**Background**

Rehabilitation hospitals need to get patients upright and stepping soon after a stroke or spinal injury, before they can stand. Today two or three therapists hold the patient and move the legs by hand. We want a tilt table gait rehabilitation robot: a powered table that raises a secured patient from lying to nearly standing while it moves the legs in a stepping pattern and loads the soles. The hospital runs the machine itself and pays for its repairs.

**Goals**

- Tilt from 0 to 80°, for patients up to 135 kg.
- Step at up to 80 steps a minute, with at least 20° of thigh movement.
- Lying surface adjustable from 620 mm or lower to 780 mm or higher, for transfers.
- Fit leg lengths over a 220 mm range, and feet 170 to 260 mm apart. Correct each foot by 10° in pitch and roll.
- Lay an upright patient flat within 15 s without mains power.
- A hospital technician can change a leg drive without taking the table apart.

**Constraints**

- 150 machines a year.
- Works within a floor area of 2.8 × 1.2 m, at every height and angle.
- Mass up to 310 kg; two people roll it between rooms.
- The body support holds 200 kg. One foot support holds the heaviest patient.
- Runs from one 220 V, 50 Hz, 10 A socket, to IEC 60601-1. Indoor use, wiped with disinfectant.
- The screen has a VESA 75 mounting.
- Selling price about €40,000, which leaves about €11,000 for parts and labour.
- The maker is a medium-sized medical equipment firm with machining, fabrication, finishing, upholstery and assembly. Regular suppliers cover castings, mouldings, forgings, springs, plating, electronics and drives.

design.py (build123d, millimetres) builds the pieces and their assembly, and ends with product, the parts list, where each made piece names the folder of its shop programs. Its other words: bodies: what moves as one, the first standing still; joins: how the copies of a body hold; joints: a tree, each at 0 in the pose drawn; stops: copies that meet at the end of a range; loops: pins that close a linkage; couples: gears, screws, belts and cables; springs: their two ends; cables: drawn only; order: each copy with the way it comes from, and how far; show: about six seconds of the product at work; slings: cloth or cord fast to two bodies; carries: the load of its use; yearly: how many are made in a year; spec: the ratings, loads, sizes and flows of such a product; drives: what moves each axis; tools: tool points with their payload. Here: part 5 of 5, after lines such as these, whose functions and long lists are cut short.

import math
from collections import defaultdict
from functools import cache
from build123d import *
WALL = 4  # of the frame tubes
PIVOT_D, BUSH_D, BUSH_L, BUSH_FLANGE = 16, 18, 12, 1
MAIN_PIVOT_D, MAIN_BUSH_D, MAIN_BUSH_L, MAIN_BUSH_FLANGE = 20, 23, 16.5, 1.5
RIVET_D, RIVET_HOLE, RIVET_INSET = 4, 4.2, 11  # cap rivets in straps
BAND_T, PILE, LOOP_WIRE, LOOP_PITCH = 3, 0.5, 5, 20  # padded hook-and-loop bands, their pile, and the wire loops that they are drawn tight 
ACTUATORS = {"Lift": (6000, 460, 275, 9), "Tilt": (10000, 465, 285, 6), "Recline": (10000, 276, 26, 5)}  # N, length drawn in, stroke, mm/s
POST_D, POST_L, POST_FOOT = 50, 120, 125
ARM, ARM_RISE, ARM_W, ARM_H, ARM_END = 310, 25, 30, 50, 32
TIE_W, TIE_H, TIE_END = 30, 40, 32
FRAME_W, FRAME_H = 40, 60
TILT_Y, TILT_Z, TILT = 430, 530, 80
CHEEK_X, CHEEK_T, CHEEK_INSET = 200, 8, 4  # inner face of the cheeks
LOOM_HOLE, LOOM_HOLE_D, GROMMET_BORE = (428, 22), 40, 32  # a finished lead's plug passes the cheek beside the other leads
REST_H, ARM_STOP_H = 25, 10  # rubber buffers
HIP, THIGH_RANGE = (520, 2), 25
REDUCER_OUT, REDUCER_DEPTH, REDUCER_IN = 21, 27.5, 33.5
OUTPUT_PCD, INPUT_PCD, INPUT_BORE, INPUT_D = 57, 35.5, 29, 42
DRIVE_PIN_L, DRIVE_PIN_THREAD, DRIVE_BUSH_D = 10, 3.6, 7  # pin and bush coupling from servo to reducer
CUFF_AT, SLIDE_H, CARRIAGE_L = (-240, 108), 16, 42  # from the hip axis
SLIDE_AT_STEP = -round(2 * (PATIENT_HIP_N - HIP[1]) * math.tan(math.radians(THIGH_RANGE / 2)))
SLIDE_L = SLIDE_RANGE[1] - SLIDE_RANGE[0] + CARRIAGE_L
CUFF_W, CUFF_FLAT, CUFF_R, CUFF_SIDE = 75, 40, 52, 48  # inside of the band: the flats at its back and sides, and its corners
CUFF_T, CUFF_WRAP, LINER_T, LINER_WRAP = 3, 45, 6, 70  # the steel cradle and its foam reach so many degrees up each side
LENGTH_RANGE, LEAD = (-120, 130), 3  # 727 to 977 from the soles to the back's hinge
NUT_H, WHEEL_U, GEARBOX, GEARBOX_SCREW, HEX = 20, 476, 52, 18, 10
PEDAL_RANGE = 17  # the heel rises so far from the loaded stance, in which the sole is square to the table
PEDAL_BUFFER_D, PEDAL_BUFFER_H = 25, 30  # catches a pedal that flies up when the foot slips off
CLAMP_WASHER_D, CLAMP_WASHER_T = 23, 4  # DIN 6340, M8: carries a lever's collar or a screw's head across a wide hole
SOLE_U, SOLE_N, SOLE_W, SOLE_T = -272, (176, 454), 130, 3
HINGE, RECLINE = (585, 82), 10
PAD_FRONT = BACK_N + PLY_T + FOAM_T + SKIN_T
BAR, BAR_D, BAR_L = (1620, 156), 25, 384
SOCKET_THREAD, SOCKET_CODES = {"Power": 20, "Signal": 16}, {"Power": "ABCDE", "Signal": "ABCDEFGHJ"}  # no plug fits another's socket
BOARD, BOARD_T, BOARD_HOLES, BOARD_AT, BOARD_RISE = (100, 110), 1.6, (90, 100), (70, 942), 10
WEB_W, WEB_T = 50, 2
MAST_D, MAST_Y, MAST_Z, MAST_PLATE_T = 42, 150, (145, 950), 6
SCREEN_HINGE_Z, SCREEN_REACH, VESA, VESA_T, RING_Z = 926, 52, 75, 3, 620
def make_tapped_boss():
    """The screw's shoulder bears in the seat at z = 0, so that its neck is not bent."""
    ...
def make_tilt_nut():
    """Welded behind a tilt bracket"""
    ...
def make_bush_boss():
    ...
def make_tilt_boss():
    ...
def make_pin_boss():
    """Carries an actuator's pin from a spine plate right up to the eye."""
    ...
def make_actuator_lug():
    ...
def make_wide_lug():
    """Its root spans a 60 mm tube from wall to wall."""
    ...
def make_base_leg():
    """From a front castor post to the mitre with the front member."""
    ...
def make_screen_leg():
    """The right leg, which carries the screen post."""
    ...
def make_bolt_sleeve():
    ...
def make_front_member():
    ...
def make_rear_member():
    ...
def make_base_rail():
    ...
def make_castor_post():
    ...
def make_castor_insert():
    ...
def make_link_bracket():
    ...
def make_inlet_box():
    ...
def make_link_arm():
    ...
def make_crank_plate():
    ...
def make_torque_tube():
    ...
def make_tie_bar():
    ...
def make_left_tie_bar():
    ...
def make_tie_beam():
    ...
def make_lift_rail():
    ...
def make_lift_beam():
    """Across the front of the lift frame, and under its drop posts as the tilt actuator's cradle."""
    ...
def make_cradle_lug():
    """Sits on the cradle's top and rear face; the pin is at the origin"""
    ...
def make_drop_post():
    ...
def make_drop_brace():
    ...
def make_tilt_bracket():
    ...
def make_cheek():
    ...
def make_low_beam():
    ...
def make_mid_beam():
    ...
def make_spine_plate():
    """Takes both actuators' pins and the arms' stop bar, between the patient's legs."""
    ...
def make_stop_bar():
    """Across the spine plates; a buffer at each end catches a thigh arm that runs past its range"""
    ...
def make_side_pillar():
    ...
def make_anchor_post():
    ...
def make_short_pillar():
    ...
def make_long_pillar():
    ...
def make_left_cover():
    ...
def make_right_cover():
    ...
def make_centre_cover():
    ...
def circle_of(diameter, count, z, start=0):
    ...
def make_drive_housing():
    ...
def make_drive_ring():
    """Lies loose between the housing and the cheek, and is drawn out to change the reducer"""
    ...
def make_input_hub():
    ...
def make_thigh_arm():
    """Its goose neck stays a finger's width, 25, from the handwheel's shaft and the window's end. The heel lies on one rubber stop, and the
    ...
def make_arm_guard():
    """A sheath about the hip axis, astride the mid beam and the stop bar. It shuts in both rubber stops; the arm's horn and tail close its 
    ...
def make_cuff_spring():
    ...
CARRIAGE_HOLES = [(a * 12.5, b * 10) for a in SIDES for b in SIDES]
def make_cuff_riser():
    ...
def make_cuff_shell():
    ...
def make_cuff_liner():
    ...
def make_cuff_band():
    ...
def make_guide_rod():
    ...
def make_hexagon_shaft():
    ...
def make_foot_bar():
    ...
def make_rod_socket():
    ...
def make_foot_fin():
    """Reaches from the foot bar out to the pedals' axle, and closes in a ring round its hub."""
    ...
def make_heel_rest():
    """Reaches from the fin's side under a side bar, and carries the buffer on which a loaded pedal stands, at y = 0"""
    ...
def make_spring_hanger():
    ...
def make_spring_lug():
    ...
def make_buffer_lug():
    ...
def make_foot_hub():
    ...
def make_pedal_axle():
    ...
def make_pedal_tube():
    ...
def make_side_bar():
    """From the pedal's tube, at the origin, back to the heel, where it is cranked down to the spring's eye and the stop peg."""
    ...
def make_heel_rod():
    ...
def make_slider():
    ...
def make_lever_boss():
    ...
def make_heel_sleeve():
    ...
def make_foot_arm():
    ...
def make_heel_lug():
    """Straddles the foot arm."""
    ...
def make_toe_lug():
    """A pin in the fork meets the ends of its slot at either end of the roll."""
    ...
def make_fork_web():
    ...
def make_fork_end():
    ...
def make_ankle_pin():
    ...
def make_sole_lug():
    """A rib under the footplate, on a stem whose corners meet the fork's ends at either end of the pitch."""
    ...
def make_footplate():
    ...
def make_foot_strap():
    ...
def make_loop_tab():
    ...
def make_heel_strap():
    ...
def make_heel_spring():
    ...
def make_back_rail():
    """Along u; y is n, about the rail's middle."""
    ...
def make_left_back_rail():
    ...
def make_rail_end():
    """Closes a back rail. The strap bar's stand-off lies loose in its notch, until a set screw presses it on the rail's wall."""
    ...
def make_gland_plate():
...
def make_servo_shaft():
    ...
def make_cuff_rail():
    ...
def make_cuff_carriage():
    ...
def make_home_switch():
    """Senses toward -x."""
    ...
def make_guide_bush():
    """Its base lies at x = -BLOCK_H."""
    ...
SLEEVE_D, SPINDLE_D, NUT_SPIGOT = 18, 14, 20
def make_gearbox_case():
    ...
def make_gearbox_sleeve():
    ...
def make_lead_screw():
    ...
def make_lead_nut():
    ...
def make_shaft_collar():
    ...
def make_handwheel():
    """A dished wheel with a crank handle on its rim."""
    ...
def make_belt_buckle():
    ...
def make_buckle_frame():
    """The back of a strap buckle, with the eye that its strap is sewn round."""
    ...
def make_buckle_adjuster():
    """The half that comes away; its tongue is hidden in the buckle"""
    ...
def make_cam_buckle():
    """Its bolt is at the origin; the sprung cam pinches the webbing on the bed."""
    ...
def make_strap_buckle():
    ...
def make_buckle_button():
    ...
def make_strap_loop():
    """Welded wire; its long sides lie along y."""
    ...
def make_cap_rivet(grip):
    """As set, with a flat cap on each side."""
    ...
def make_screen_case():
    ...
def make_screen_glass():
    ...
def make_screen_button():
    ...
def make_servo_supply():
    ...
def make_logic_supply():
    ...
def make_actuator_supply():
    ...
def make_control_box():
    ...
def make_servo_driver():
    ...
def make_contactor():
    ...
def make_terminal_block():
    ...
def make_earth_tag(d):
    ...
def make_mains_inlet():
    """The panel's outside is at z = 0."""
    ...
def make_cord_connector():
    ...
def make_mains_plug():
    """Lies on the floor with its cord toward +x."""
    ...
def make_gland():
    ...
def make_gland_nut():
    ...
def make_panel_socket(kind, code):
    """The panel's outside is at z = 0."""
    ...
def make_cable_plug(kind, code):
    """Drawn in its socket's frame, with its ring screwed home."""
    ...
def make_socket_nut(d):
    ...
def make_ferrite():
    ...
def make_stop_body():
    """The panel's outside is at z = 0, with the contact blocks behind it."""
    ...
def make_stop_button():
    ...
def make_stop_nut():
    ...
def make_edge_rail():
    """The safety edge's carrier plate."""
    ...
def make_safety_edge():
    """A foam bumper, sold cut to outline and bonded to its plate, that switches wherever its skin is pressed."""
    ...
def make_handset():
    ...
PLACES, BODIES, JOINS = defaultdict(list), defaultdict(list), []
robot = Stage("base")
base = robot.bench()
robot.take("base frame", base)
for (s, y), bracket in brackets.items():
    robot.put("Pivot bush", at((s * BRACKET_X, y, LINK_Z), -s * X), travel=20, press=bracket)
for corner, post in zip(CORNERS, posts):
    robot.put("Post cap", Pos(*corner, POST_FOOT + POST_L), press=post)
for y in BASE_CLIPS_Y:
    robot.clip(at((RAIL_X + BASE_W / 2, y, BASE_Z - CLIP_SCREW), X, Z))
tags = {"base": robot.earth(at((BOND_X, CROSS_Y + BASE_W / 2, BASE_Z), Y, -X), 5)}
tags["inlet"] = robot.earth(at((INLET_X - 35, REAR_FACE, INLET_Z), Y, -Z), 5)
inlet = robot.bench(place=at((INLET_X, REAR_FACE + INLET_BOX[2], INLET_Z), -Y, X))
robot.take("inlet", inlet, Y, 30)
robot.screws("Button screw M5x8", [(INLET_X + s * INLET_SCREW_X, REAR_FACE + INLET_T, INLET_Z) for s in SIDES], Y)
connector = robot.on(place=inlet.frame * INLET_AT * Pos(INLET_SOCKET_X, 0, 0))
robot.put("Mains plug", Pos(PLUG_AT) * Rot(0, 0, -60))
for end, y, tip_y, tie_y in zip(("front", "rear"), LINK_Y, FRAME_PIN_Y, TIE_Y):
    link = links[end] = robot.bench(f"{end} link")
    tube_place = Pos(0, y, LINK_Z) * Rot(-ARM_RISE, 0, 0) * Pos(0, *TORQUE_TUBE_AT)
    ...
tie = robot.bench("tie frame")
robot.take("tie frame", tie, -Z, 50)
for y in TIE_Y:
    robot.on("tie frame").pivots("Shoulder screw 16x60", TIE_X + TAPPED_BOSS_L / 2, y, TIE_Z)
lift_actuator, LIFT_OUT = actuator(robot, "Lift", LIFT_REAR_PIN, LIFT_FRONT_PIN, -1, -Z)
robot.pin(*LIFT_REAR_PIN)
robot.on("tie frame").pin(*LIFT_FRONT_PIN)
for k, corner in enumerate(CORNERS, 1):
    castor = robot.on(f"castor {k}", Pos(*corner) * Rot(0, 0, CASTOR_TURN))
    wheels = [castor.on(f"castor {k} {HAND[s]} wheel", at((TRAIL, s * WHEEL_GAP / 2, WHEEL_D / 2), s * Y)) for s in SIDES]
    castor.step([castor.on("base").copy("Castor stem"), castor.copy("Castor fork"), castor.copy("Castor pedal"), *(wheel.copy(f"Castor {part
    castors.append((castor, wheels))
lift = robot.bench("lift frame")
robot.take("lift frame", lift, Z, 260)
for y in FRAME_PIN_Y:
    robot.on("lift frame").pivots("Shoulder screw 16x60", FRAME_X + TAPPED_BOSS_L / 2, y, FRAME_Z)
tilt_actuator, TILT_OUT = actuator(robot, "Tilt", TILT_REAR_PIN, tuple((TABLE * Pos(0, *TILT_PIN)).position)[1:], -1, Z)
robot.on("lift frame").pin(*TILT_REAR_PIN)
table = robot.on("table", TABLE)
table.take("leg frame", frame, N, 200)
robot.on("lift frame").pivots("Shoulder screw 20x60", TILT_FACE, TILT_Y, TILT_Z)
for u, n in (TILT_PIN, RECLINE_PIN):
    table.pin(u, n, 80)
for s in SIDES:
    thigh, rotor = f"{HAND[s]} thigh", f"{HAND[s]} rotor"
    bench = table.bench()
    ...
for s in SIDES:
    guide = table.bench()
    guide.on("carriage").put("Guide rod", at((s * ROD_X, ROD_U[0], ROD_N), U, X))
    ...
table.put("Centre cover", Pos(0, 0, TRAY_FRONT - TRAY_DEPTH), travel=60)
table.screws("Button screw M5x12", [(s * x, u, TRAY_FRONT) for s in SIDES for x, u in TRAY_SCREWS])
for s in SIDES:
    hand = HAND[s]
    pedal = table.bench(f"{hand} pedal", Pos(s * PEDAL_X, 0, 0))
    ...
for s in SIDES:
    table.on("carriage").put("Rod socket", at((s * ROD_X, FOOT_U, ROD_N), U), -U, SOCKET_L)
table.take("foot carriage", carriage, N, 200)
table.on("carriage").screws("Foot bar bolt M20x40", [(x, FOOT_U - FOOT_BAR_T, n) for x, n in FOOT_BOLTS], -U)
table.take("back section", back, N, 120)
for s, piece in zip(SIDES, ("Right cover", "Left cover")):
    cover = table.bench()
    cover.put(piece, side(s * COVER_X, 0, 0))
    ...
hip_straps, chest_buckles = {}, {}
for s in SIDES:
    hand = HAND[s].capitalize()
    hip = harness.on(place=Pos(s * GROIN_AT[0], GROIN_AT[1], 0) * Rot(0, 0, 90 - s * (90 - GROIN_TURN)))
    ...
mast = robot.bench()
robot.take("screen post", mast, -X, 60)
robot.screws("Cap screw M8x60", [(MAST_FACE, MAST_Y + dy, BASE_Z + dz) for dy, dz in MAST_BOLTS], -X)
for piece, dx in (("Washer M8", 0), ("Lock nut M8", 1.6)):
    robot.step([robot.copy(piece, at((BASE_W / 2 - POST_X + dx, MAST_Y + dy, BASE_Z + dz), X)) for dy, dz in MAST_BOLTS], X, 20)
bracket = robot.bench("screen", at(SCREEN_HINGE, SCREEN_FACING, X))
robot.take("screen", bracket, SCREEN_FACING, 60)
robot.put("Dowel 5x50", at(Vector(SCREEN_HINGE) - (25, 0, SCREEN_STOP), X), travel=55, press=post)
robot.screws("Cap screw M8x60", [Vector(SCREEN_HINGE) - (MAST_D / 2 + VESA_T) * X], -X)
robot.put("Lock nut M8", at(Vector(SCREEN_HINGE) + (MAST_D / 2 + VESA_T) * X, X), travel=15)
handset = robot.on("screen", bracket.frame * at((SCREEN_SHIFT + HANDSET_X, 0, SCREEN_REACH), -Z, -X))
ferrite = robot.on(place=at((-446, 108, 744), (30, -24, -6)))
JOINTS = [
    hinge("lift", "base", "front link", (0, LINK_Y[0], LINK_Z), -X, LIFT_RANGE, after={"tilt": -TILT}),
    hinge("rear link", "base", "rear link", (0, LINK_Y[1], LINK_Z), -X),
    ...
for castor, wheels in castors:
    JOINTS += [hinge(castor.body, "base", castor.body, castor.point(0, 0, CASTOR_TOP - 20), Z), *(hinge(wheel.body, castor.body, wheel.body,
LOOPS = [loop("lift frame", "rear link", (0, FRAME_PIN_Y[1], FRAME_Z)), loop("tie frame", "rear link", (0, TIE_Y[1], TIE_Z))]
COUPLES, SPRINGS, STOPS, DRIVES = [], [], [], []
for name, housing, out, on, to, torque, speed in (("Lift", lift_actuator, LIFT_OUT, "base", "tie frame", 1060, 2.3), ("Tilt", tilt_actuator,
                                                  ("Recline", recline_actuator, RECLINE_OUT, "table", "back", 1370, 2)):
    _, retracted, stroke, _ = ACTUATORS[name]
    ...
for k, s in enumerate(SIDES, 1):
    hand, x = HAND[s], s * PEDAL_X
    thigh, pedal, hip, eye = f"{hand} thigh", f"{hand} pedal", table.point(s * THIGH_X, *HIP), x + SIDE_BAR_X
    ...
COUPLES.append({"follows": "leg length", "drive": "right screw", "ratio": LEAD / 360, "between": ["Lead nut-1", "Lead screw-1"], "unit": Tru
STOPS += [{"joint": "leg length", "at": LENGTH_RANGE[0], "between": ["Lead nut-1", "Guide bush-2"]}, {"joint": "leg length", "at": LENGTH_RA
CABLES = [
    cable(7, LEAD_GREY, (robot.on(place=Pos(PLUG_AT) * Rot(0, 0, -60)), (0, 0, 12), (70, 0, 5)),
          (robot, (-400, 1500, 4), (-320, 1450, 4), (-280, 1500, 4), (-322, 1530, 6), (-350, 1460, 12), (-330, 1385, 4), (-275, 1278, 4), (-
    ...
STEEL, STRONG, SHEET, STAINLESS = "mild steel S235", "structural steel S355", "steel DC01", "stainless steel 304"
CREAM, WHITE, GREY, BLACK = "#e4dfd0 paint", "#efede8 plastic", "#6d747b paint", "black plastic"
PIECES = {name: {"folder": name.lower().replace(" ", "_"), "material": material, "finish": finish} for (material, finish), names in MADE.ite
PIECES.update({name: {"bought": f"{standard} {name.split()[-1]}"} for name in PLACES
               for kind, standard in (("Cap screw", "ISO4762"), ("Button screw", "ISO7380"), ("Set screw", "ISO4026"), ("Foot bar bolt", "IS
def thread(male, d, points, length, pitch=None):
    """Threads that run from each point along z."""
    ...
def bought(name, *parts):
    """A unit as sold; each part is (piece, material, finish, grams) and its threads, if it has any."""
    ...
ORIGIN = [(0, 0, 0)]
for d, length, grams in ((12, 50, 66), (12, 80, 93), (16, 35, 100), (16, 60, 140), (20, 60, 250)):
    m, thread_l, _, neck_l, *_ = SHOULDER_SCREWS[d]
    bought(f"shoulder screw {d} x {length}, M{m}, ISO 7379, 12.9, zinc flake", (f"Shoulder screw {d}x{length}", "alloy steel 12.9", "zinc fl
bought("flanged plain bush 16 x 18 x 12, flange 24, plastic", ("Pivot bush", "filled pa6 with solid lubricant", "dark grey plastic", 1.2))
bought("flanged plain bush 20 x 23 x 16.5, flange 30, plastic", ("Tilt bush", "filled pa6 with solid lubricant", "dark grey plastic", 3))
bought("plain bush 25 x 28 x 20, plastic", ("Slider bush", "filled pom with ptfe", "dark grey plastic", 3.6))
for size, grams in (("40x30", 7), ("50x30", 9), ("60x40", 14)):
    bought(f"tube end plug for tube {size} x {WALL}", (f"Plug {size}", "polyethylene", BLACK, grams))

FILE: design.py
bought(f"tube end plug for round tube {POST_D} x {WALL}", ("Post cap", "polyethylene", BLACK, 12))
bought(f"tube end plug for round tube {MAST_D} x {WALL}", ("Mast cap", "polyethylene", BLACK, 9))
bought(f"tube end plug for round tube {BAR_D} x {WALL}, chromed", ("Bar cap", "ABS", "chrome", 4))
bought("rubber buffer 30 x 25, one stud M6 x 10", ("Table buffer", "rubber", "black rubber", 28, thread(True, 6, ORIGIN, -10)))
bought("rubber buffer 20 x 10, one stud M6 x 10", ("Arm stop", "rubber", "black rubber", 9, thread(True, 6, ORIGIN, -10)))

bought(f"rubber buffer {PEDAL_BUFFER_D} x {PEDAL_BUFFER_H}, one stud M6 x 10", ("Pedal buffer", "rubber", "black rubber", 24, thread(True, 6, ORIGIN, -10)))
bought("hardened dowel pin 10 x 50, ISO 8734", ("Dowel 10x50", "hardened steel", "bright steel", 31))
bought("polyurethane buffer 20 x 25, 90 Shore A, one stud M6 x 10", ("Heel buffer", "polyurethane rubber", "black rubber", 15, thread(True, 6, ORIGIN, -10)))
bought(f"rubber grommet for a {LOOM_HOLE_D} mm hole, {LOOM_HOLE_D} x {GROMMET_BORE}, {CHEEK_T} mm panel", ("Cheek grommet", "rubber", "black rubber", 8))
bought("P-clip 16 mm, band 12 wide, rubber-lined steel, M5", ("Cable clip", "mild steel", "zinc steel", 8.5))
bought("pair of serrated locking plates 40, bore 14, 72 teeth, with four pegs", *((f"{half} tooth plate", "hardened steel", "blackened steel", 56) for half in ("Fixed", "Turning")))
bought("grooved pin with neck, DIN 1469 C, 6 x 40", ("Anchor pin", "mild steel", "blackened steel", 8.7))
bought("slotted headless screw with shank M3 x 10, ISO 2342", ("Drive pin M3x10", "steel", "bright steel", 0.5, thread(True, 3, ORIGIN, -DRIVE_PIN_THREAD)))
bought("coupling bush 3 x 7 x 6, polyurethane 92 Shore A", ("Drive bush", "polyurethane rubber", "#d9a520 plastic", 0.2))
bought("penny washer M6 x 25 x 1.5, stainless A2", ("Axle washer", STAINLESS, "chrome", 5))
bought(f"heavy washer DIN 6340 for M8, {CLAMP_WASHER_D} x {CLAMP_WASHER_T}, hardened", ("Clamp washer", "hardened steel", "blackened steel", 11))
bought("tee nut M6 x 12, four prongs, steel", ("Tee nut", "mild steel", "zinc steel", 4.3, thread(False, 6, [(0, 0, 1.3)], -12)))
bought("brass spacer M3 x 10, tapped through", ("Board standoff", "brass", "brass", 1.7, thread(False, 3, ORIGIN, BOARD_RISE)))
bought("parallel key 5 x 5 x 20, round ends", ("Key", "steel C45", "bright steel", 3.7))
bought("eye bolt M6, 75 kg, stainless A2", ("Cable eye", STAINLESS, "chrome", 45, thread(True, 6, ORIGIN, -13)))
for piece, d, grams in (("Spacing lever", 6, (20.3, 60)), ("Tilt lever", 8, (21, 60))):  # 60 degrees of swing are enough for these
    bought(f"lift-and-reset clamping lever with stud M{d} x {LEVERS[d][0]}, {LEVERS[d][1]} long", (f"{piece} stud", "mild steel", "blackened steel", grams[0], thread(True, d, ORIGIN, -LEVERS[d][0])),
           (piece, "zinc die casting", "black powder coat", grams[1]))
bought("twin-wheel castor 100 with brake, stem M12, 150 kg", ("Castor stem", "mild steel", "zinc steel", 160, thread(True, 12, [(0, 0, CASTOR_TOP)], 25)), ("Castor fork", "pa6", "#dedbd2 plastic", 240),
       ("Castor pedal", "pa6", "#77797c plastic", 18), ("Castor wheel", "pa6", "#e8e4d8 plastic", 110), ("Castor tyre", "polyurethane", "#77797c plastic", 62))
for name, (newtons, _, stroke, speed) in ACTUATORS.items():
    release = name == "Tilt"
    bought(f"electric linear actuator 24 V, {newtons} N, {speed} mm/s, stroke {stroke}, self-locking, with {'damped quick release, ' * release}safety nut, end switches and Hall pulses",
           (f"{name} actuator case", "steel and pa6", BLACK, 1500 + newtons // 10 + 200 * release),
           (f"{name} actuator tube", "aluminium", "aluminium", 470 + 3 * stroke), (f"{name} actuator collar", "pa6", BLACK, 30), (f"{name} actuator rod", "stainless steel", "chrome", 600 + 3 * stroke))
bought("release handle with squeeze lever and safety catch, for a 5 mm Bowden cable", ("Release handle", "aluminium", "#c0281e paint", 220), ("Release lever", "pa6", "#c0281e plastic", 14))
bought("strain wave reducer, hollow unit 25, 80 to 1, 63 N m, bore 29", ("Reducer housing", "alloy steel", "grey steel", 1428),
       ("Reducer output", "bearing steel", "bright steel", 420, thread(False, 4, circle_of(OUTPUT_PCD, 12, REDUCER_OUT), -6)),
       ("Reducer input", "alloy steel", "bright steel", 200, thread(False, 3, circle_of(INPUT_PCD, 6, -REDUCER_IN), 4.5)))
bought("servo motor 48 V 400 W, 1.27 N m, 3000 rpm, 60 flange, with 17-bit encoder", ("Servo motor", "aluminium and steel", "black paint", 1120), ("Servo shaft", "steel", "bright steel", 280))
bought(f"profile rail and carriage miniature 15, standard, {SLIDE_L} long, 4.61 kN", ("Cuff rail", "stainless steel 420", "bright steel", 180),
       ("Cuff carriage", "stainless steel 420", "bright steel", 59, thread(False, 3, [(along, across, SLIDE_H) for across, along in CARRIAGE_HOLES], -4)))
bought("inductive proximity switch 12 V, 8 mm range on all metals, block type", ("Home switch", "pbt", "#e07b1a plastic", 35))
bought("self-aligning plain linear bearing 25, PTFE lined, in an SC25 block, 15 kN static", ("Guide bush", "aluminium and ptfe", "aluminium", 480))
bought(f"bevel gearbox 1 to 1 with lead screw Tr{SPINDLE_D} x {LEAD}, self-locking, 4 kN", ("Gearbox case", "zinc", "grey steel", 560), ("Gearbox sleeve", "steel", "blackened steel", 90),
       ("Lead screw", "steel C45", "bright steel", 430), ("Lead nut", "bronze", "brass", 120, thread(True, 20, ORIGIN, -NUT_SPIGOT)))
SET_SCREW_HOLE = {"male": False, "d": 5, "pitch": PITCH[5], "from": [0, HEX / 2 + 6, 6], "to": [0, HEX / 2, 6]}
bought("shaft collar, hexagon bore 10", ("Shaft collar", "steel", "blackened steel", 27, [SET_SCREW_HOLE]))
bought("handwheel 100 with handle, hexagon bore 10", ("Handwheel", "bakelite", BLACK, 190, [SET_SCREW_HOLE]))
bought("quick-release buckle for 38 mm webbing", ("Belt buckle", "pom", BLACK, 12))
bought("seat-belt buckle with adjuster tongue for 50 mm webbing, 10 kN", ("Buckle frame", "steel", "black paint", 60), ("Buckle adjuster", "steel", "chrome", 45), ("Strap buckle", "steel and pa6", BLACK, 40), ("Buckle button", "pom", "#c0281e plastic", 4))
bought("cam buckle for 50 mm webbing on a bolt plate, 5 kN", ("Cam buckle", "steel", "black paint", 190))
bought(f"welded wire loop for {CUFF_W} mm webbing", ("Strap loop", "steel", "chrome", 31))
for grip in (WEB_T, 2 * WEB_T, CUFF_T + BAND_T, SOLE_T + 2 * BAND_T):
    bought(f"double cap rivet {RIVET_D}, cap 9, grips {grip}", (f"Cap rivet {grip}", "steel", "chrome", 1))
    PIECES[f"Cap rivet {grip}"]["set"] = True
bought("touchscreen computer 12 inch, 12 V 25 W", ("Screen case", "ABS and steel", "#26262a plastic", 2500, thread(False, 4, [(x, y, 0) for x, y in grid((0, 0), VESA, VESA)], 8)), ("Screen glass", "glass", "#4fe08f plastic", 340),
       ("Screen button", "ABS", "chrome", 0.3))
bought("medical power supply 220 V to 48 V 600 W, enclosed", ("Servo supply", "aluminium", "aluminium", 980, thread(False, 4, [(x, y, 0) for x, y in grid((0, 0), 50, 150)], 5)))
bought("medical power supply 220 V to 24 V 10 A, enclosed", ("Actuator supply", "ABS", "#c9c9c4 plastic", 1100))
bought("medical power supply 220 V to 12 V 50 W, enclosed", ("Logic supply", "aluminium", "aluminium", 230, thread(False, 3, [(x, y, 0) for x, y in grid((0, 0), 74, 62)], 5)))
bought("three-channel bed controller 24 V 10 A, with handset, serial and safety edge inputs", ("Control box", "ABS", "#c9c9c4 plastic", 260))
bought("servo driver 48 V, 12 A, 30 A peak, CAN", ("Servo driver", "aluminium", "black paint", 320))
bought("DC contactor, 12 V 3 W coil, two poles 40 A at 60 V DC, with mirror contact", ("Contactor", "pa6", "grey plastic", 220))
for kind, poles, grams in (("Power", "4 poles 25 A and 3 of 5 A", (18, 28, 3.6)), ("Signal", "8 poles 5 A", (11, 18, 2.8))):
    d = SOCKET_THREAD[kind]
    bought(f"panel nut M{d} x 1", (f"Socket nut M{d}", "brass", "zinc steel", grams[2], thread(False, d, ORIGIN, 3, 1)))
    for code in SOCKET_CODES[kind]:
        bought(f"keyed circular panel socket M{d}, code {code}, {poles}", (f"{kind} socket {code}", "zinc and pa6", "zinc steel", grams[0], thread(True, d, ORIGIN, -10, 1) + thread(True, d, [(0, 0, 2)], 7, 1)))
        bought(f"keyed circular cable plug M{d}, code {code}, {poles}", (f"{kind} plug {code}", "zinc and pa6", "zinc steel", grams[1], thread(False, d, [(0, 0, 3)], 6, 1)))
bought("ferrite sleeve 14 x 26 for a 5 mm lead", ("Ferrite", "ferrite and pvc", "#1c2f55 plastic", 14))
bought("terminal block, 4 poles, 250 V 20 A, with cover", ("Terminal block", "pa6", "grey plastic", 45))
for d in (4, 5):
    bought(f"earth ring terminal M{d} for 1.5 mm2", (f"Earth tag M{d}", "copper", "zinc steel", 1))
bought("mains inlet module IEC C14 with two-pole switch, 5 A fuse and filter", ("Mains inlet", "pa6", BLACK, 28))
bought("IEC cord connector C13, 10 A", ("Cord connector", "pvc", "#b9b7b0 plastic", 35))
bought("mains plug with earth pin, 10 A 250 V", ("Mains plug", "pvc", "#b9b7b0 plastic", 45))
bought("nylon cable gland M16 with locknut", ("Gland", "pa6", "light grey", 6.4, thread(True, 16, ORIGIN, -7, 1.5)), ("Gland nut", "pa6", "light grey", 1.3, thread(False, 16, ORIGIN, 5, 1.5)))
bought("emergency stop button for a 22 mm hole, latching, 2 NC", ("Stop body", "pa6", BLACK, 42, thread(True, 22, ORIGIN, -22)), ("Stop button", "pa6", "red plastic", 14),
       ("Stop nut", "pa6", "grey plastic", 4, thread(False, 22, ORIGIN, 6)))
bought("handset with six keys and a magnet, 24 V", ("Handset", "ABS", "#c9c9c4 plastic", 160))
bought("safety edge switch, foam bumper cut to outline on its carrier plate, 24 V, with 8.2 kohm end resistor", ("Edge rail", "aluminium", "aluminium", 270), ("Safety edge", "polyurethane foam", "#77797c plastic", 300))

if __name__ == "__main__":
    assembly = Compound(children=[
        *[place * make_front_member() for place in PLACES["Front member"]],  # Front member
        *[place * make_screen_leg() for place in PLACES["Screen leg"]],  # Screen leg
        *[place * make_base_leg() for place in PLACES["Base leg"]],  # Base leg
        *[place * make_bolt_sleeve() for place in PLACES["Bolt sleeve"]],  # Bolt sleeve
        *[place * make_base_rail() for place in PLACES["Base rail"]],  # Base rail
        *[place * make_rear_member() for place in PLACES["Rear member"]],  # Rear member
        *[place * make_castor_post() for place in PLACES["Castor post"]],  # Castor post
        *[place * make_castor_insert() for place in PLACES["Castor insert"]],  # Castor insert
        *[place * make_link_bracket() for place in PLACES["Link bracket"]],  # Link bracket
        *[place * make_actuator_lug() for place in PLACES["Actuator lug"]],  # Actuator lug
        *[place * make_inlet_box() for place in PLACES["Inlet box"]],  # Inlet box
        *[place * make_torque_tube() for place in PLACES["Torque tube"]],  # Torque tube
        *[place * make_crank_plate() for place in PLACES["Crank plate"]],  # Crank plate
        *[place * make_link_arm() for place in PLACES["Link arm"]],  # Link arm
        *[place * make_tapped_boss() for place in PLACES["Tapped boss"]],  # Tapped boss
        *[place * make_bush_boss() for place in PLACES["Bush boss"]],  # Bush boss
        *[place * make_tie_beam() for place in PLACES["Tie beam"]],  # Tie beam
        *[place * make_tie_bar() for place in PLACES["Tie bar"]],  # Tie bar
        *[place * make_left_tie_bar() for place in PLACES["Left tie bar"]],  # Left tie bar
        *[place * make_lift_beam() for place in PLACES["Lift beam"]],  # Lift beam
        *[place * make_lift_rail() for place in PLACES["Lift rail"]],  # Lift rail
        *[place * make_drop_post() for place in PLACES["Drop post"]],  # Drop post
        *[place * make_drop_brace() for place in PLACES["Drop brace"]],  # Drop brace
        *[place * make_tilt_bracket() for place in PLACES["Tilt bracket"]],  # Tilt bracket
        *[place * make_wide_lug() for place in PLACES["Wide lug"]],  # Wide lug
        *[place * make_low_beam() for place in PLACES["Low beam"]],  # Low beam
        *[place * make_spine_plate() for place in PLACES["Spine plate"]],  # Spine plate
        *[place * make_pin_boss() for place in PLACES["Pin boss"]],  # Pin boss
        *[place * make_mid_beam() for place in PLACES["Mid beam"]],  # Mid beam
        *[place * make_short_pillar() for place in PLACES["Short pillar"]],  # Short pillar
        *[place * make_long_pillar() for place in PLACES["Long pillar"]],  # Long pillar
        *[place * make_cheek() for place in PLACES["Cheek"]],  # Cheek
        *[place * make_side_pillar() for place in PLACES["Side pillar"]],  # Side pillar
        *[place * make_tilt_boss() for place in PLACES["Tilt boss"]],  # Tilt boss
        *[place * make_input_hub() for place in PLACES["Input hub"]],  # Input hub
        *[place * make_drive_housing() for place in PLACES["Drive housing"]],  # Drive housing
        *[place * make_drive_ring() for place in PLACES["Drive ring"]],  # Drive ring
        *[place * make_thigh_arm() for place in PLACES["Thigh arm"]],  # Thigh arm
        *[place * make_guide_rod() for place in PLACES["Guide rod"]],  # Guide rod
        *[place * make_hexagon_shaft() for place in PLACES["Hexagon shaft"]],  # Hexagon shaft
        *[place * make_centre_cover() for place in PLACES["Centre cover"]],  # Centre cover
        *[place * make_foot_bar() for place in PLACES["Foot bar"]],  # Foot bar
        *[place * make_foot_fin() for place in PLACES["Foot fin"]],  # Foot fin
        *[place * make_rod_socket() for place in PLACES["Rod socket"]],  # Rod socket
        *[place * make_spring_hanger() for place in PLACES["Spring hanger"]],  # Spring hanger
        *[place * make_foot_hub() for place in PLACES["Foot hub"]],  # Foot hub
        *[place * make_spring_lug() for place in PLACES["Spring lug"]],  # Spring lug
        *[place * make_pedal_axle() for place in PLACES["Pedal axle"]],  # Pedal axle
        *[place * make_pedal_tube() for place in PLACES["Pedal tube"]],  # Pedal tube
        *[place * make_side_bar() for place in PLACES["Side bar"]],  # Side bar
        *[place * make_heel_rod() for place in PLACES["Heel rod"]],  # Heel rod
        *[place * make_foot_arm() for place in PLACES["Foot arm"]],  # Foot arm
        *[place * make_slider() for place in PLACES["Slider"]],  # Slider
        *[place * make_lever_boss() for place in PLACES["Lever boss"]],  # Lever boss
        *[place * make_heel_sleeve() for place in PLACES["Heel sleeve"]],  # Heel sleeve
        *[place * make_heel_lug() for place in PLACES["Heel lug"]],  # Heel lug
        *[place * make_toe_lug() for place in PLACES["Toe lug"]],  # Toe lug
        *[place * make_heel_spring() for place in PLACES["Heel spring"]],  # Heel spring
        *[place * make_fork_web() for place in PLACES["Fork web"]],  # Fork web
        *[place * make_fork_end() for place in PLACES["Fork end"]],  # Fork end
        *[place * make_footplate() for place in PLACES["Footplate"]],  # Footplate
        *[place * make_sole_lug() for place in PLACES["Sole lug"]],  # Sole lug
        *[place * make_foot_strap() for place in PLACES["Foot strap"]],  # Foot strap
        *[place * make_back_beam() for place in PLACES["Back beam"]],  # Back beam
        *[place * make_back_rail() for place in PLACES["Back rail"]],  # Back rail
        *[place * make_head_beam() for place in PLACES["Head beam"]],  # Head beam
        *[place * make_rail_end() for place in PLACES["Rail end"]],  # Rail end
        *[place * make_gland_plate() for place in PLACES["Gland plate"]],  # Gland plate
        *[place * make_strap_bar() for place in PLACES["Strap bar"]],  # Strap bar
        *[place * make_bar_standoff() for place in PLACES["Bar standoff"]],  # Bar standoff
        *[place * make_pad_board() for place in PLACES["Pad board"]],  # Pad board
        *[place * make_pad_foam() for place in PLACES["Pad foam"]],  # Pad foam
        *[place * make_pad_cover() for place in PLACES["Pad cover"]],  # Pad cover
        *[place * make_pad_hem() for place in PLACES["Pad hem"]],  # Pad hem
        *[place * make_chassis() for place in PLACES["Chassis"]],  # Chassis
        *[place * make_controller_board() for place in PLACES["Controller board"]],  # Controller board
        *[place * make_back_cover() for place in PLACES["Back cover"]],  # Back cover
        *[place * make_right_cover() for place in PLACES["Right cover"]],  # Right cover
        *[place * make_left_cover() for place in PLACES["Left cover"]],  # Left cover
        *[place * make_cuff_shell() for place in PLACES["Cuff shell"]],  # Cuff shell
        *[place * make_cuff_spring() for place in PLACES["Cuff spring"]],  # Cuff spring
        *[place * make_cuff_liner() for place in PLACES["Cuff liner"]],  # Cuff liner
        *[place * make_cuff_band() for place in PLACES["Cuff band"]],  # Cuff band
        *[place * make_chest_belt() for place in PLACES["Chest belt"]],  # Chest belt
        *[place * make_suspension_strap() for place in PLACES["Suspension strap"]],  # Suspension strap
        *[place * make_groin_strap() for place in PLACES["Groin strap"]],  # Groin strap
        *[place * make_hip_pad() for place in PLACES["Hip pad"]],  # Hip pad
        *[place * make_screen_post() for place in PLACES["Screen post"]],  # Screen post
        *[place * make_post_plate() for place in PLACES["Post plate"]],  # Post plate
        *[place * make_screen_plate() for place in PLACES["Screen plate"]],  # Screen plate
        *[place * make_screen_ear() for place in PLACES["Screen ear"]],  # Screen ear
        *[place * make_flanged_bush(PIVOT_D, BUSH_D, BUSH_L, 24, BUSH_FLANGE) for place in PLACES["Pivot bush"]],  # Pivot bush
        *[place * make_round_plug(POST_D) for place in PLACES["Post cap"]],  # Post cap
        *[place * make_cable_clip() for place in PLACES["Cable clip"]],  # Cable clip
        *[place * make_cap_screw(5, 8) for place in PLACES["Cap screw M5x8"]],  # Cap screw M5x8
        *[place * make_earth_tag(5) for place in PLACES["Earth tag M5"]],  # Earth tag M5
        *[place * make_button_screw(5, 8) for place in PLACES["Button screw M5x8"]],  # Button screw M5x8
        *[place * make_mains_inlet() for place in PLACES["Mains inlet"]],  # Mains inlet
        *[place * make_button_screw(4, 10) for place in PLACES["Button screw M4x10"]],  # Button screw M4x10
        *[place * make_earth_tag(4) for place in PLACES["Earth tag M4"]],  # Earth tag M4
        *[place * make_lock_nut(4) for place in PLACES["Lock nut M4"]],  # Lock nut M4
        *[place * make_gland() for place in PLACES["Gland"]],  # Gland
        *[place * make_gland_nut() for place in PLACES["Gland nut"]],  # Gland nut
        *[place * make_cord_connector() for place in PLACES["Cord connector"]],  # Cord connector
        *[place * make_mains_plug() for place in PLACES["Mains plug"]],  # Mains plug
        *[place * make_tube_plug(ARM_H, ARM_W) for place in PLACES["Plug 50x30"]],  # Plug 50x30
        *[place * make_button_screw(4, 6) for place in PLACES["Button screw M4x6"]],  # Button screw M4x6
        *[place * make_tube_plug(TIE_H, TIE_W) for place in PLACES["Plug 40x30"]],  # Plug 40x30
        *[place * make_actuator_case() for place in PLACES["Lift actuator case"]],  # Lift actuator case
        *[place * make_actuator_tube("Lift") for place in PLACES["Lift actuator tube"]],  # Lift actuator tube
        *[place * make_actuator_rod("Lift") for place in PLACES["Lift actuator rod"]],  # Lift actuator rod
        *[place * make_shoulder_screw(12, 50) for place in PLACES["Shoulder screw 12x50"]],  # Shoulder screw 12x50
        *[place * make_lock_nut(10) for place in PLACES["Lock nut M10"]],  # Lock nut M10
        *[place * make_castor_stem() for place in PLACES["Castor stem"]],  # Castor stem
        *[place * make_castor_fork() for place in PLACES["Castor fork"]],  # Castor fork
        *[place * make_castor_pedal() for place in PLACES["Castor pedal"]],  # Castor pedal
        *[place * make_castor_wheel() for place in PLACES["Castor wheel"]],  # Castor wheel
        *[place * make_castor_tyre() for place in PLACES["Castor tyre"]],  # Castor tyre
        *[place * make_tube_plug(FRAME_H, FRAME_W) for place in PLACES["Plug 60x40"]],  # Plug 60x40
        *[place * make_buffer(30, REST_H) for place in PLACES["Table buffer"]],  # Table buffer
        *[place * make_release_case() for place in PLACES["Tilt actuator case"]],  # Tilt actuator case
        *[place * make_actuator_tube("Tilt") for place in PLACES["Tilt actuator tube"]],  # Tilt actuator tube
        *[place * make_actuator_rod("Tilt") for place in PLACES["Tilt actuator rod"]],  # Tilt actuator rod
        *[place * make_flanged_bush(MAIN_PIVOT_D, MAIN_BUSH_D, MAIN_BUSH_L, 30, MAIN_BUSH_FLANGE) for place in PLACES["Tilt bush"]],  # Tilt bush
        *[place * make_grommet(LOOM_HOLE_D, GROMMET_BORE, CHEEK_T) for place in PLACES["Cheek grommet"]],  # Cheek grommet
        *[place * make_buffer(20, ARM_STOP_H) for place in PLACES["Arm stop"]],  # Arm stop
        *[place * make_home_switch() for place in PLACES["Home switch"]],  # Home switch
        *[place * make_cap_screw(3, 30) for place in PLACES["Cap screw M3x30"]],  # Cap screw M3x30
        *[place * make_actuator_case() for place in PLACES["Recline actuator case"]],  # Recline actuator case
        *[place * make_actuator_tube("Recline") for place in PLACES["Recline actuator tube"]],  # Recline actuator tube
        *[place * make_actuator_rod("Recline") for place in PLACES["Recline actuator rod"]],  # Recline actuator rod
        *[place * make_shoulder_screw(12, 80) for place in PLACES["Shoulder screw 12x80"]],  # Shoulder screw 12x80
        *[place * make_reducer_housing() for place in PLACES["Reducer housing"]],  # Reducer housing
        *[place * make_reducer_output() for place in PLACES["Reducer output"]],  # Reducer output
        *[place * make_reducer_input() for place in PLACES["Reducer input"]],  # Reducer input
        *[place * make_cap_screw(4, 16) for place in PLACES["Cap screw M4x16"]],  # Cap screw M4x16
        *[place * make_cap_screw(4, 25) for place in PLACES["Cap screw M4x25"]],  # Cap screw M4x25
        *[place * make_cuff_rail() for place in PLACES["Cuff rail"]],  # Cuff rail
        *[place * make_cap_screw(3, 12) for place in PLACES["Cap screw M3x12"]],  # Cap screw M3x12
        *[place * make_cuff_carriage() for place in PLACES["Cuff carriage"]],  # Cuff carriage
        *[place * make_dowel(5, 24) for place in PLACES["Dowel 5x24"]],  # Dowel 5x24
        *[place * make_anchor_pin() for place in PLACES["Anchor pin"]],  # Anchor pin
        *[place * make_cap_screw(6, 20) for place in PLACES["Cap screw M6x20"]],  # Cap screw M6x20
        *[place * make_cap_screw(6, 30) for place in PLACES["Cap screw M6x30"]],  # Cap screw M6x30
        *[place * make_servo_motor() for place in PLACES["Servo motor"]],  # Servo motor
        *[place * make_servo_shaft() for place in PLACES["Servo shaft"]],  # Servo shaft
        *[place * make_key() for place in PLACES["Key"]],  # Key
        *[place * make_cap_screw(5, 14) for place in PLACES["Cap screw M5x14"]],  # Cap screw M5x14
        *[place * make_gearbox_case() for place in PLACES["Gearbox case"]],  # Gearbox case
        *[place * make_gearbox_sleeve() for place in PLACES["Gearbox sleeve"]],  # Gearbox sleeve
        *[place * make_lead_screw() for place in PLACES["Lead screw"]],  # Lead screw
        *[place * make_lead_nut() for place in PLACES["Lead nut"]],  # Lead nut
        *[place * make_cap_screw(6, 50) for place in PLACES["Cap screw M6x50"]],  # Cap screw M6x50
        *[place * make_cap_screw(6, 60) for place in PLACES["Cap screw M6x60"]],  # Cap screw M6x60
        *[place * make_shaft_collar() for place in PLACES["Shaft collar"]],  # Shaft collar
        *[place * make_set_screw(5, 6) for place in PLACES["Set screw M5x6"]],  # Set screw M5x6
        *[place * make_button_screw(5, 12) for place in PLACES["Button screw M5x12"]],  # Button screw M5x12
        *[place * make_set_screw(8, 12) for place in PLACES["Set screw M8x12"]],  # Set screw M8x12
        *[place * make_dowel(4, 30) for place in PLACES["Dowel 4x30"]],  # Dowel 4x30
        *[place * make_lever_stud(6) for place in PLACES["Spacing lever stud"]],  # Spacing lever stud
        *[place * make_lever_handle(6) for place in PLACES["Spacing lever"]],  # Spacing lever
        *[place * make_axle_washer() for place in PLACES["Axle washer"]],  # Axle washer
        *[place * make_button_screw(6, 12) for place in PLACES["Button screw M6x12"]],  # Button screw M6x12
        *[place * make_tooth_plate() for place in PLACES["Fixed tooth plate"]],  # Fixed tooth plate
        *[place * make_tooth_plate() for place in PLACES["Turning tooth plate"]],  # Turning tooth plate
        *[place * make_dowel(5, 30) for place in PLACES["Dowel 5x30"]],  # Dowel 5x30
        *[place * make_lever_stud(8) for place in PLACES["Tilt lever stud"]],  # Tilt lever stud
        *[place * make_lever_handle(8) for place in PLACES["Tilt lever"]],  # Tilt lever
        *[place * make_foot_bar_bolt() for place in PLACES["Foot bar bolt M20x40"]],  # Foot bar bolt M20x40
        *[place * make_round_plug(BAR_D) for place in PLACES["Bar cap"]],  # Bar cap
        *[place * make_cap_screw(8, 25) for place in PLACES["Cap screw M8x25"]],  # Cap screw M8x25
        *[place * make_tee_nut() for place in PLACES["Tee nut"]],  # Tee nut
        *[place * make_servo_supply() for place in PLACES["Servo supply"]],  # Servo supply
        *[place * make_logic_supply() for place in PLACES["Logic supply"]],  # Logic supply
        *[place * make_control_box() for place in PLACES["Control box"]],  # Control box
        *[place * make_servo_driver() for place in PLACES["Servo driver"]],  # Servo driver
        *[place * make_contactor() for place in PLACES["Contactor"]],  # Contactor
        *[place * make_terminal_block() for place in PLACES["Terminal block"]],  # Terminal block
        *[place * make_cap_screw(4, 8) for place in PLACES["Cap screw M4x8"]],  # Cap screw M4x8
        *[place * make_cap_screw(3, 8) for place in PLACES["Cap screw M3x8"]],  # Cap screw M3x8
        *[place * make_button_screw(4, 8) for place in PLACES["Button screw M4x8"]],  # Button screw M4x8
        *[place * make_board_standoff() for place in PLACES["Board standoff"]],  # Board standoff
        *[place * make_cap_screw(3, 6) for place in PLACES["Cap screw M3x6"]],  # Cap screw M3x6
        *[place * make_stop_body() for place in PLACES["Stop body"]],  # Stop body
        *[place * make_stop_button() for place in PLACES["Stop button"]],  # Stop button
        *[place * make_stop_nut() for place in PLACES["Stop nut"]],  # Stop nut
        *[place * make_handset() for place in PLACES["Handset"]],  # Handset
        *[place * make_handwheel() for place in PLACES["Handwheel"]],  # Handwheel
        *[place * make_belt_buckle() for place in PLACES["Belt buckle"]],  # Belt buckle
        *[place * make_buckle_frame() for place in PLACES["Buckle frame"]],  # Buckle frame
        *[place * make_buckle_adjuster() for place in PLACES["Buckle adjuster"]],  # Buckle adjuster
        *[place * make_strap_buckle() for place in PLACES["Strap buckle"]],  # Strap buckle
        *[place * make_buckle_button() for place in PLACES["Buckle button"]],  # Buckle button
        *[place * make_round_plug(MAST_D) for place in PLACES["Mast cap"]],  # Mast cap
        *[place * make_cable_eye() for place in PLACES["Cable eye"]],  # Cable eye
        *[place * make_cap_screw(8, 60) for place in PLACES["Cap screw M8x60"]],  # Cap screw M8x60
        *[place * make_washer(8) for place in PLACES["Washer M8"]],  # Washer M8
        *[place * make_lock_nut(8) for place in PLACES["Lock nut M8"]],  # Lock nut M8
        *[place * make_screen_case() for place in PLACES["Screen case"]],  # Screen case
        *[place * make_screen_glass() for place in PLACES["Screen glass"]],  # Screen glass
        *[place * make_cap_screw(4, 10) for place in PLACES["Cap screw M4x10"]],  # Cap screw M4x10
        *[place * make_dowel(5, 50) for place in PLACES["Dowel 5x50"]],  # Dowel 5x50
        *[place * make_shoulder_screw(16, 35) for place in PLACES["Shoulder screw 16x35"]],  # Shoulder screw 16x35
        *[place * make_shoulder_screw(16, 60) for place in PLACES["Shoulder screw 16x60"]],  # Shoulder screw 16x60
        *[place * make_shoulder_screw(20, 60) for place in PLACES["Shoulder screw 20x60"]],  # Shoulder screw 20x60
        *[place * make_tilt_nut() for place in PLACES["Tilt nut"]],  # Tilt nut
        *[place * make_cradle_lug() for place in PLACES["Cradle lug"]],  # Cradle lug
        *[place * make_stop_bar() for place in PLACES["Stop bar"]],  # Stop bar
        *[place * make_actuator_collar("Lift") for place in PLACES["Lift actuator collar"]],  # Lift actuator collar
        *[place * make_actuator_collar("Tilt") for place in PLACES["Tilt actuator collar"]],  # Tilt actuator collar
        *[place * make_actuator_collar("Recline") for place in PLACES["Recline actuator collar"]],  # Recline actuator collar

        *[place * make_drive_pin() for place in PLACES["Drive pin M3x10"]],  # Drive pin M3x10
        *[place * make_drive_bush() for place in PLACES["Drive bush"]],  # Drive bush
        *[place * make_set_screw(4, 5) for place in PLACES["Set screw M4x5"]],  # Set screw M4x5
        *[place * make_slider_bush() for place in PLACES["Slider bush"]],  # Slider bush
        *[place * make_buffer(PEDAL_BUFFER_D, PEDAL_BUFFER_H) for place in PLACES["Pedal buffer"]],  # Pedal buffer
        *[place * make_buffer(20, REST_H) for place in PLACES["Heel buffer"]],  # Heel buffer
        *[place * make_ankle_pin() for place in PLACES["Ankle pin"]],  # Ankle pin
        *[place * make_guide_bush() for place in PLACES["Guide bush"]],  # Guide bush
        *[place * make_edge_rail() for place in PLACES["Edge rail"]],  # Edge rail
        *[place * make_safety_edge() for place in PLACES["Safety edge"]],  # Safety edge
        *[place * make_belt_strap() for place in PLACES["Belt strap"]],  # Belt strap
        *[place * make_buckle_tab() for place in PLACES["Buckle tab"]],  # Buckle tab
        *[place * make_loop_tab() for place in PLACES["Loop tab"]],  # Loop tab
        *[place * make_heel_strap() for place in PLACES["Heel strap"]],  # Heel strap
        *[place * make_front_strap() for place in PLACES["Front strap"]],  # Front strap
        *[place * make_right_groin_tail() for place in PLACES["Right groin tail"]],  # Right groin tail
        *[place * make_left_groin_tail() for place in PLACES["Left groin tail"]],  # Left groin tail
        *[place * make_right_hip_strap() for place in PLACES["Right hip strap"]],  # Right hip strap
        *[place * make_left_hip_strap() for place in PLACES["Left hip strap"]],  # Left hip strap
        *[place * make_right_chest_strap() for place in PLACES["Right chest strap"]],  # Right chest strap
        *[place * make_left_chest_strap() for place in PLACES["Left chest strap"]],  # Left chest strap
        *[place * make_cuff_riser() for place in PLACES["Cuff riser"]],  # Cuff riser
        *[place * make_strap_loop() for place in PLACES["Strap loop"]],  # Strap loop
        *[place * make_cam_buckle() for place in PLACES["Cam buckle"]],  # Cam buckle
        *[place * make_anchor_post() for place in PLACES["Anchor post"]],  # Anchor post
        *[place * make_cap_rivet(2) for place in PLACES["Cap rivet 2"]],  # Cap rivet 2
        *[place * make_cap_rivet(6) for place in PLACES["Cap rivet 6"]],  # Cap rivet 6
        *[place * make_cap_rivet(9) for place in PLACES["Cap rivet 9"]],  # Cap rivet 9
        *[place * make_cap_screw(3, 40) for place in PLACES["Cap screw M3x40"]],  # Cap screw M3x40
        *[place * make_button_screw(8, 16) for place in PLACES["Button screw M8x16"]],  # Button screw M8x16
        *[place * make_pad_nose() for place in PLACES["Pad nose"]],  # Pad nose
        *[place * make_panel_socket("Power", "A") for place in PLACES["Power socket A"]],  # Power socket A
        *[place * make_panel_socket("Power", "B") for place in PLACES["Power socket B"]],  # Power socket B
        *[place * make_panel_socket("Power", "C") for place in PLACES["Power socket C"]],  # Power socket C
        *[place * make_panel_socket("Power", "D") for place in PLACES["Power socket D"]],  # Power socket D
        *[place * make_panel_socket("Power", "E") for place in PLACES["Power socket E"]],  # Power socket E
        *[place * make_cable_plug("Power", "A") for place in PLACES["Power plug A"]],  # Power plug A
        *[place * make_cable_plug("Power", "B") for place in PLACES["Power plug B"]],  # Power plug B
        *[place * make_cable_plug("Power", "C") for place in PLACES["Power plug C"]],  # Power plug C
        *[place * make_cable_plug("Power", "D") for place in PLACES["Power plug D"]],  # Power plug D
        *[place * make_cable_plug("Power", "E") for place in PLACES["Power plug E"]],  # Power plug E
        *[place * make_panel_socket("Signal", "A") for place in PLACES["Signal socket A"]],  # Signal socket A
        *[place * make_panel_socket("Signal", "B") for place in PLACES["Signal socket B"]],  # Signal socket B
        *[place * make_panel_socket("Signal", "C") for place in PLACES["Signal socket C"]],  # Signal socket C
        *[place * make_panel_socket("Signal", "D") for place in PLACES["Signal socket D"]],  # Signal socket D
        *[place * make_panel_socket("Signal", "E") for place in PLACES["Signal socket E"]],  # Signal socket E
        *[place * make_panel_socket("Signal", "F") for place in PLACES["Signal socket F"]],  # Signal socket F
        *[place * make_panel_socket("Signal", "G") for place in PLACES["Signal socket G"]],  # Signal socket G
        *[place * make_panel_socket("Signal", "H") for place in PLACES["Signal socket H"]],  # Signal socket H
        *[place * make_panel_socket("Signal", "J") for place in PLACES["Signal socket J"]],  # Signal socket J
        *[place * make_cable_plug("Signal", "A") for place in PLACES["Signal plug A"]],  # Signal plug A
        *[place * make_cable_plug("Signal", "B") for place in PLACES["Signal plug B"]],  # Signal plug B
        *[place * make_cable_plug("Signal", "C") for place in PLACES["Signal plug C"]],  # Signal plug C
        *[place * make_cable_plug("Signal", "D") for place in PLACES["Signal plug D"]],  # Signal plug D
        *[place * make_cable_plug("Signal", "E") for place in PLACES["Signal plug E"]],  # Signal plug E
        *[place * make_cable_plug("Signal", "F") for place in PLACES["Signal plug F"]],  # Signal plug F
        *[place * make_cable_plug("Signal", "G") for place in PLACES["Signal plug G"]],  # Signal plug G
        *[place * make_cable_plug("Signal", "H") for place in PLACES["Signal plug H"]],  # Signal plug H
        *[place * make_cable_plug("Signal", "J") for place in PLACES["Signal plug J"]],  # Signal plug J
        *[place * make_socket_nut(20) for place in PLACES["Socket nut M20"]],  # Socket nut M20
        *[place * make_socket_nut(16) for place in PLACES["Socket nut M16"]],  # Socket nut M16
        *[place * make_actuator_supply() for place in PLACES["Actuator supply"]],  # Actuator supply
        *[place * make_ferrite() for place in PLACES["Ferrite"]],  # Ferrite
        *[place * make_screen_button() for place in PLACES["Screen button"]],  # Screen button
        *[place * make_clamp_washer() for place in PLACES["Clamp washer"]],  # Clamp washer
        *[place * make_left_back_rail() for place in PLACES["Left back rail"]],  # Left back rail
        *[place * make_release_handle() for place in PLACES["Release handle"]],  # Release handle
        *[place * make_release_lever() for place in PLACES["Release lever"]],  # Release lever
        *[place * make_set_screw(6, 30) for place in PLACES["Set screw M6x30"]],  # Set screw M6x30
        *[place * make_arm_guard() for place in PLACES["Arm guard"]],  # Arm guard
        *[place * make_left_chest_belt() for place in PLACES["Left chest belt"]],  # Left chest belt
        *[place * make_heel_rest() for place in PLACES["Heel rest"]],  # Heel rest
        *[place * make_buffer_lug() for place in PLACES["Buffer lug"]],  # Buffer lug
        *[place * make_dowel(10, 50) for place in PLACES["Dowel 10x50"]],  # Dowel 10x50
        *[place * make_cap_rivet(4) for place in PLACES["Cap rivet 4"]],  # Cap rivet 4
    ])

STEP = [{f"{up} thigh": THIGH_RANGE, f"{up} cuff": SLIDE_AT_STEP, f"{up} pedal": -PEDAL_RANGE, f"{down} thigh": 0, f"{down} cuff": 0, f"{down} pedal": 0} for up, down in (("right", "left"), ("left", "right"))]
product = {
    "name": "Tilt table gait rehabilitation robot",
    "yearly": 150,
    "pieces": PIECES,
    "bodies": dict(BODIES),
    "joins": JOINS,
    "joints": JOINTS,
    "stops": STOPS,
    "loops": LOOPS,
    "couples": COUPLES,
    "springs": SPRINGS,
    "slings": [[strap, "back", "table"] for strap in hip_straps.values()],
    "cables": CABLES,
    "order": robot.steps,
    "drives": DRIVES,
    "tools": [{"on": "Pad cover-1", "at": table.point(0, 790, PAD_FRONT), "payload_kg": 135}],
    "carries": [{"on": ["Footplate-1", "Footplate-2"], "newtons": 1325}, {"on": ["Strap bar-1"], "newtons": 1960}],
    "show": [
        {"move": {"tilt": -TILT}, "seconds": 1.2},
        {"move": {"lift": 40}, "seconds": 0.7},
        {"move": {"lift": 0, "tilt": -2}, "seconds": 1.4},
        {"move": {"recline": RECLINE}, "seconds": 0.5},
        *({"move": move, "seconds": 0.6} for move in STEP * 2),
        {"move": {"left thigh": 0, "left cuff": 0, "left pedal": 0, "recline": 0}, "seconds": 0.5},
    ],
    "spec": {
        "grams": 280000,
        "volts": 220,
        "watts": 780,
        "mates": [["Screen plate-1", "VESA 75"]],
        "loads": [{"on": "Footplate-2", "newtons": 1325, "way": [0, 0, -1]}],  # the heaviest patient, on one foot
    },
}
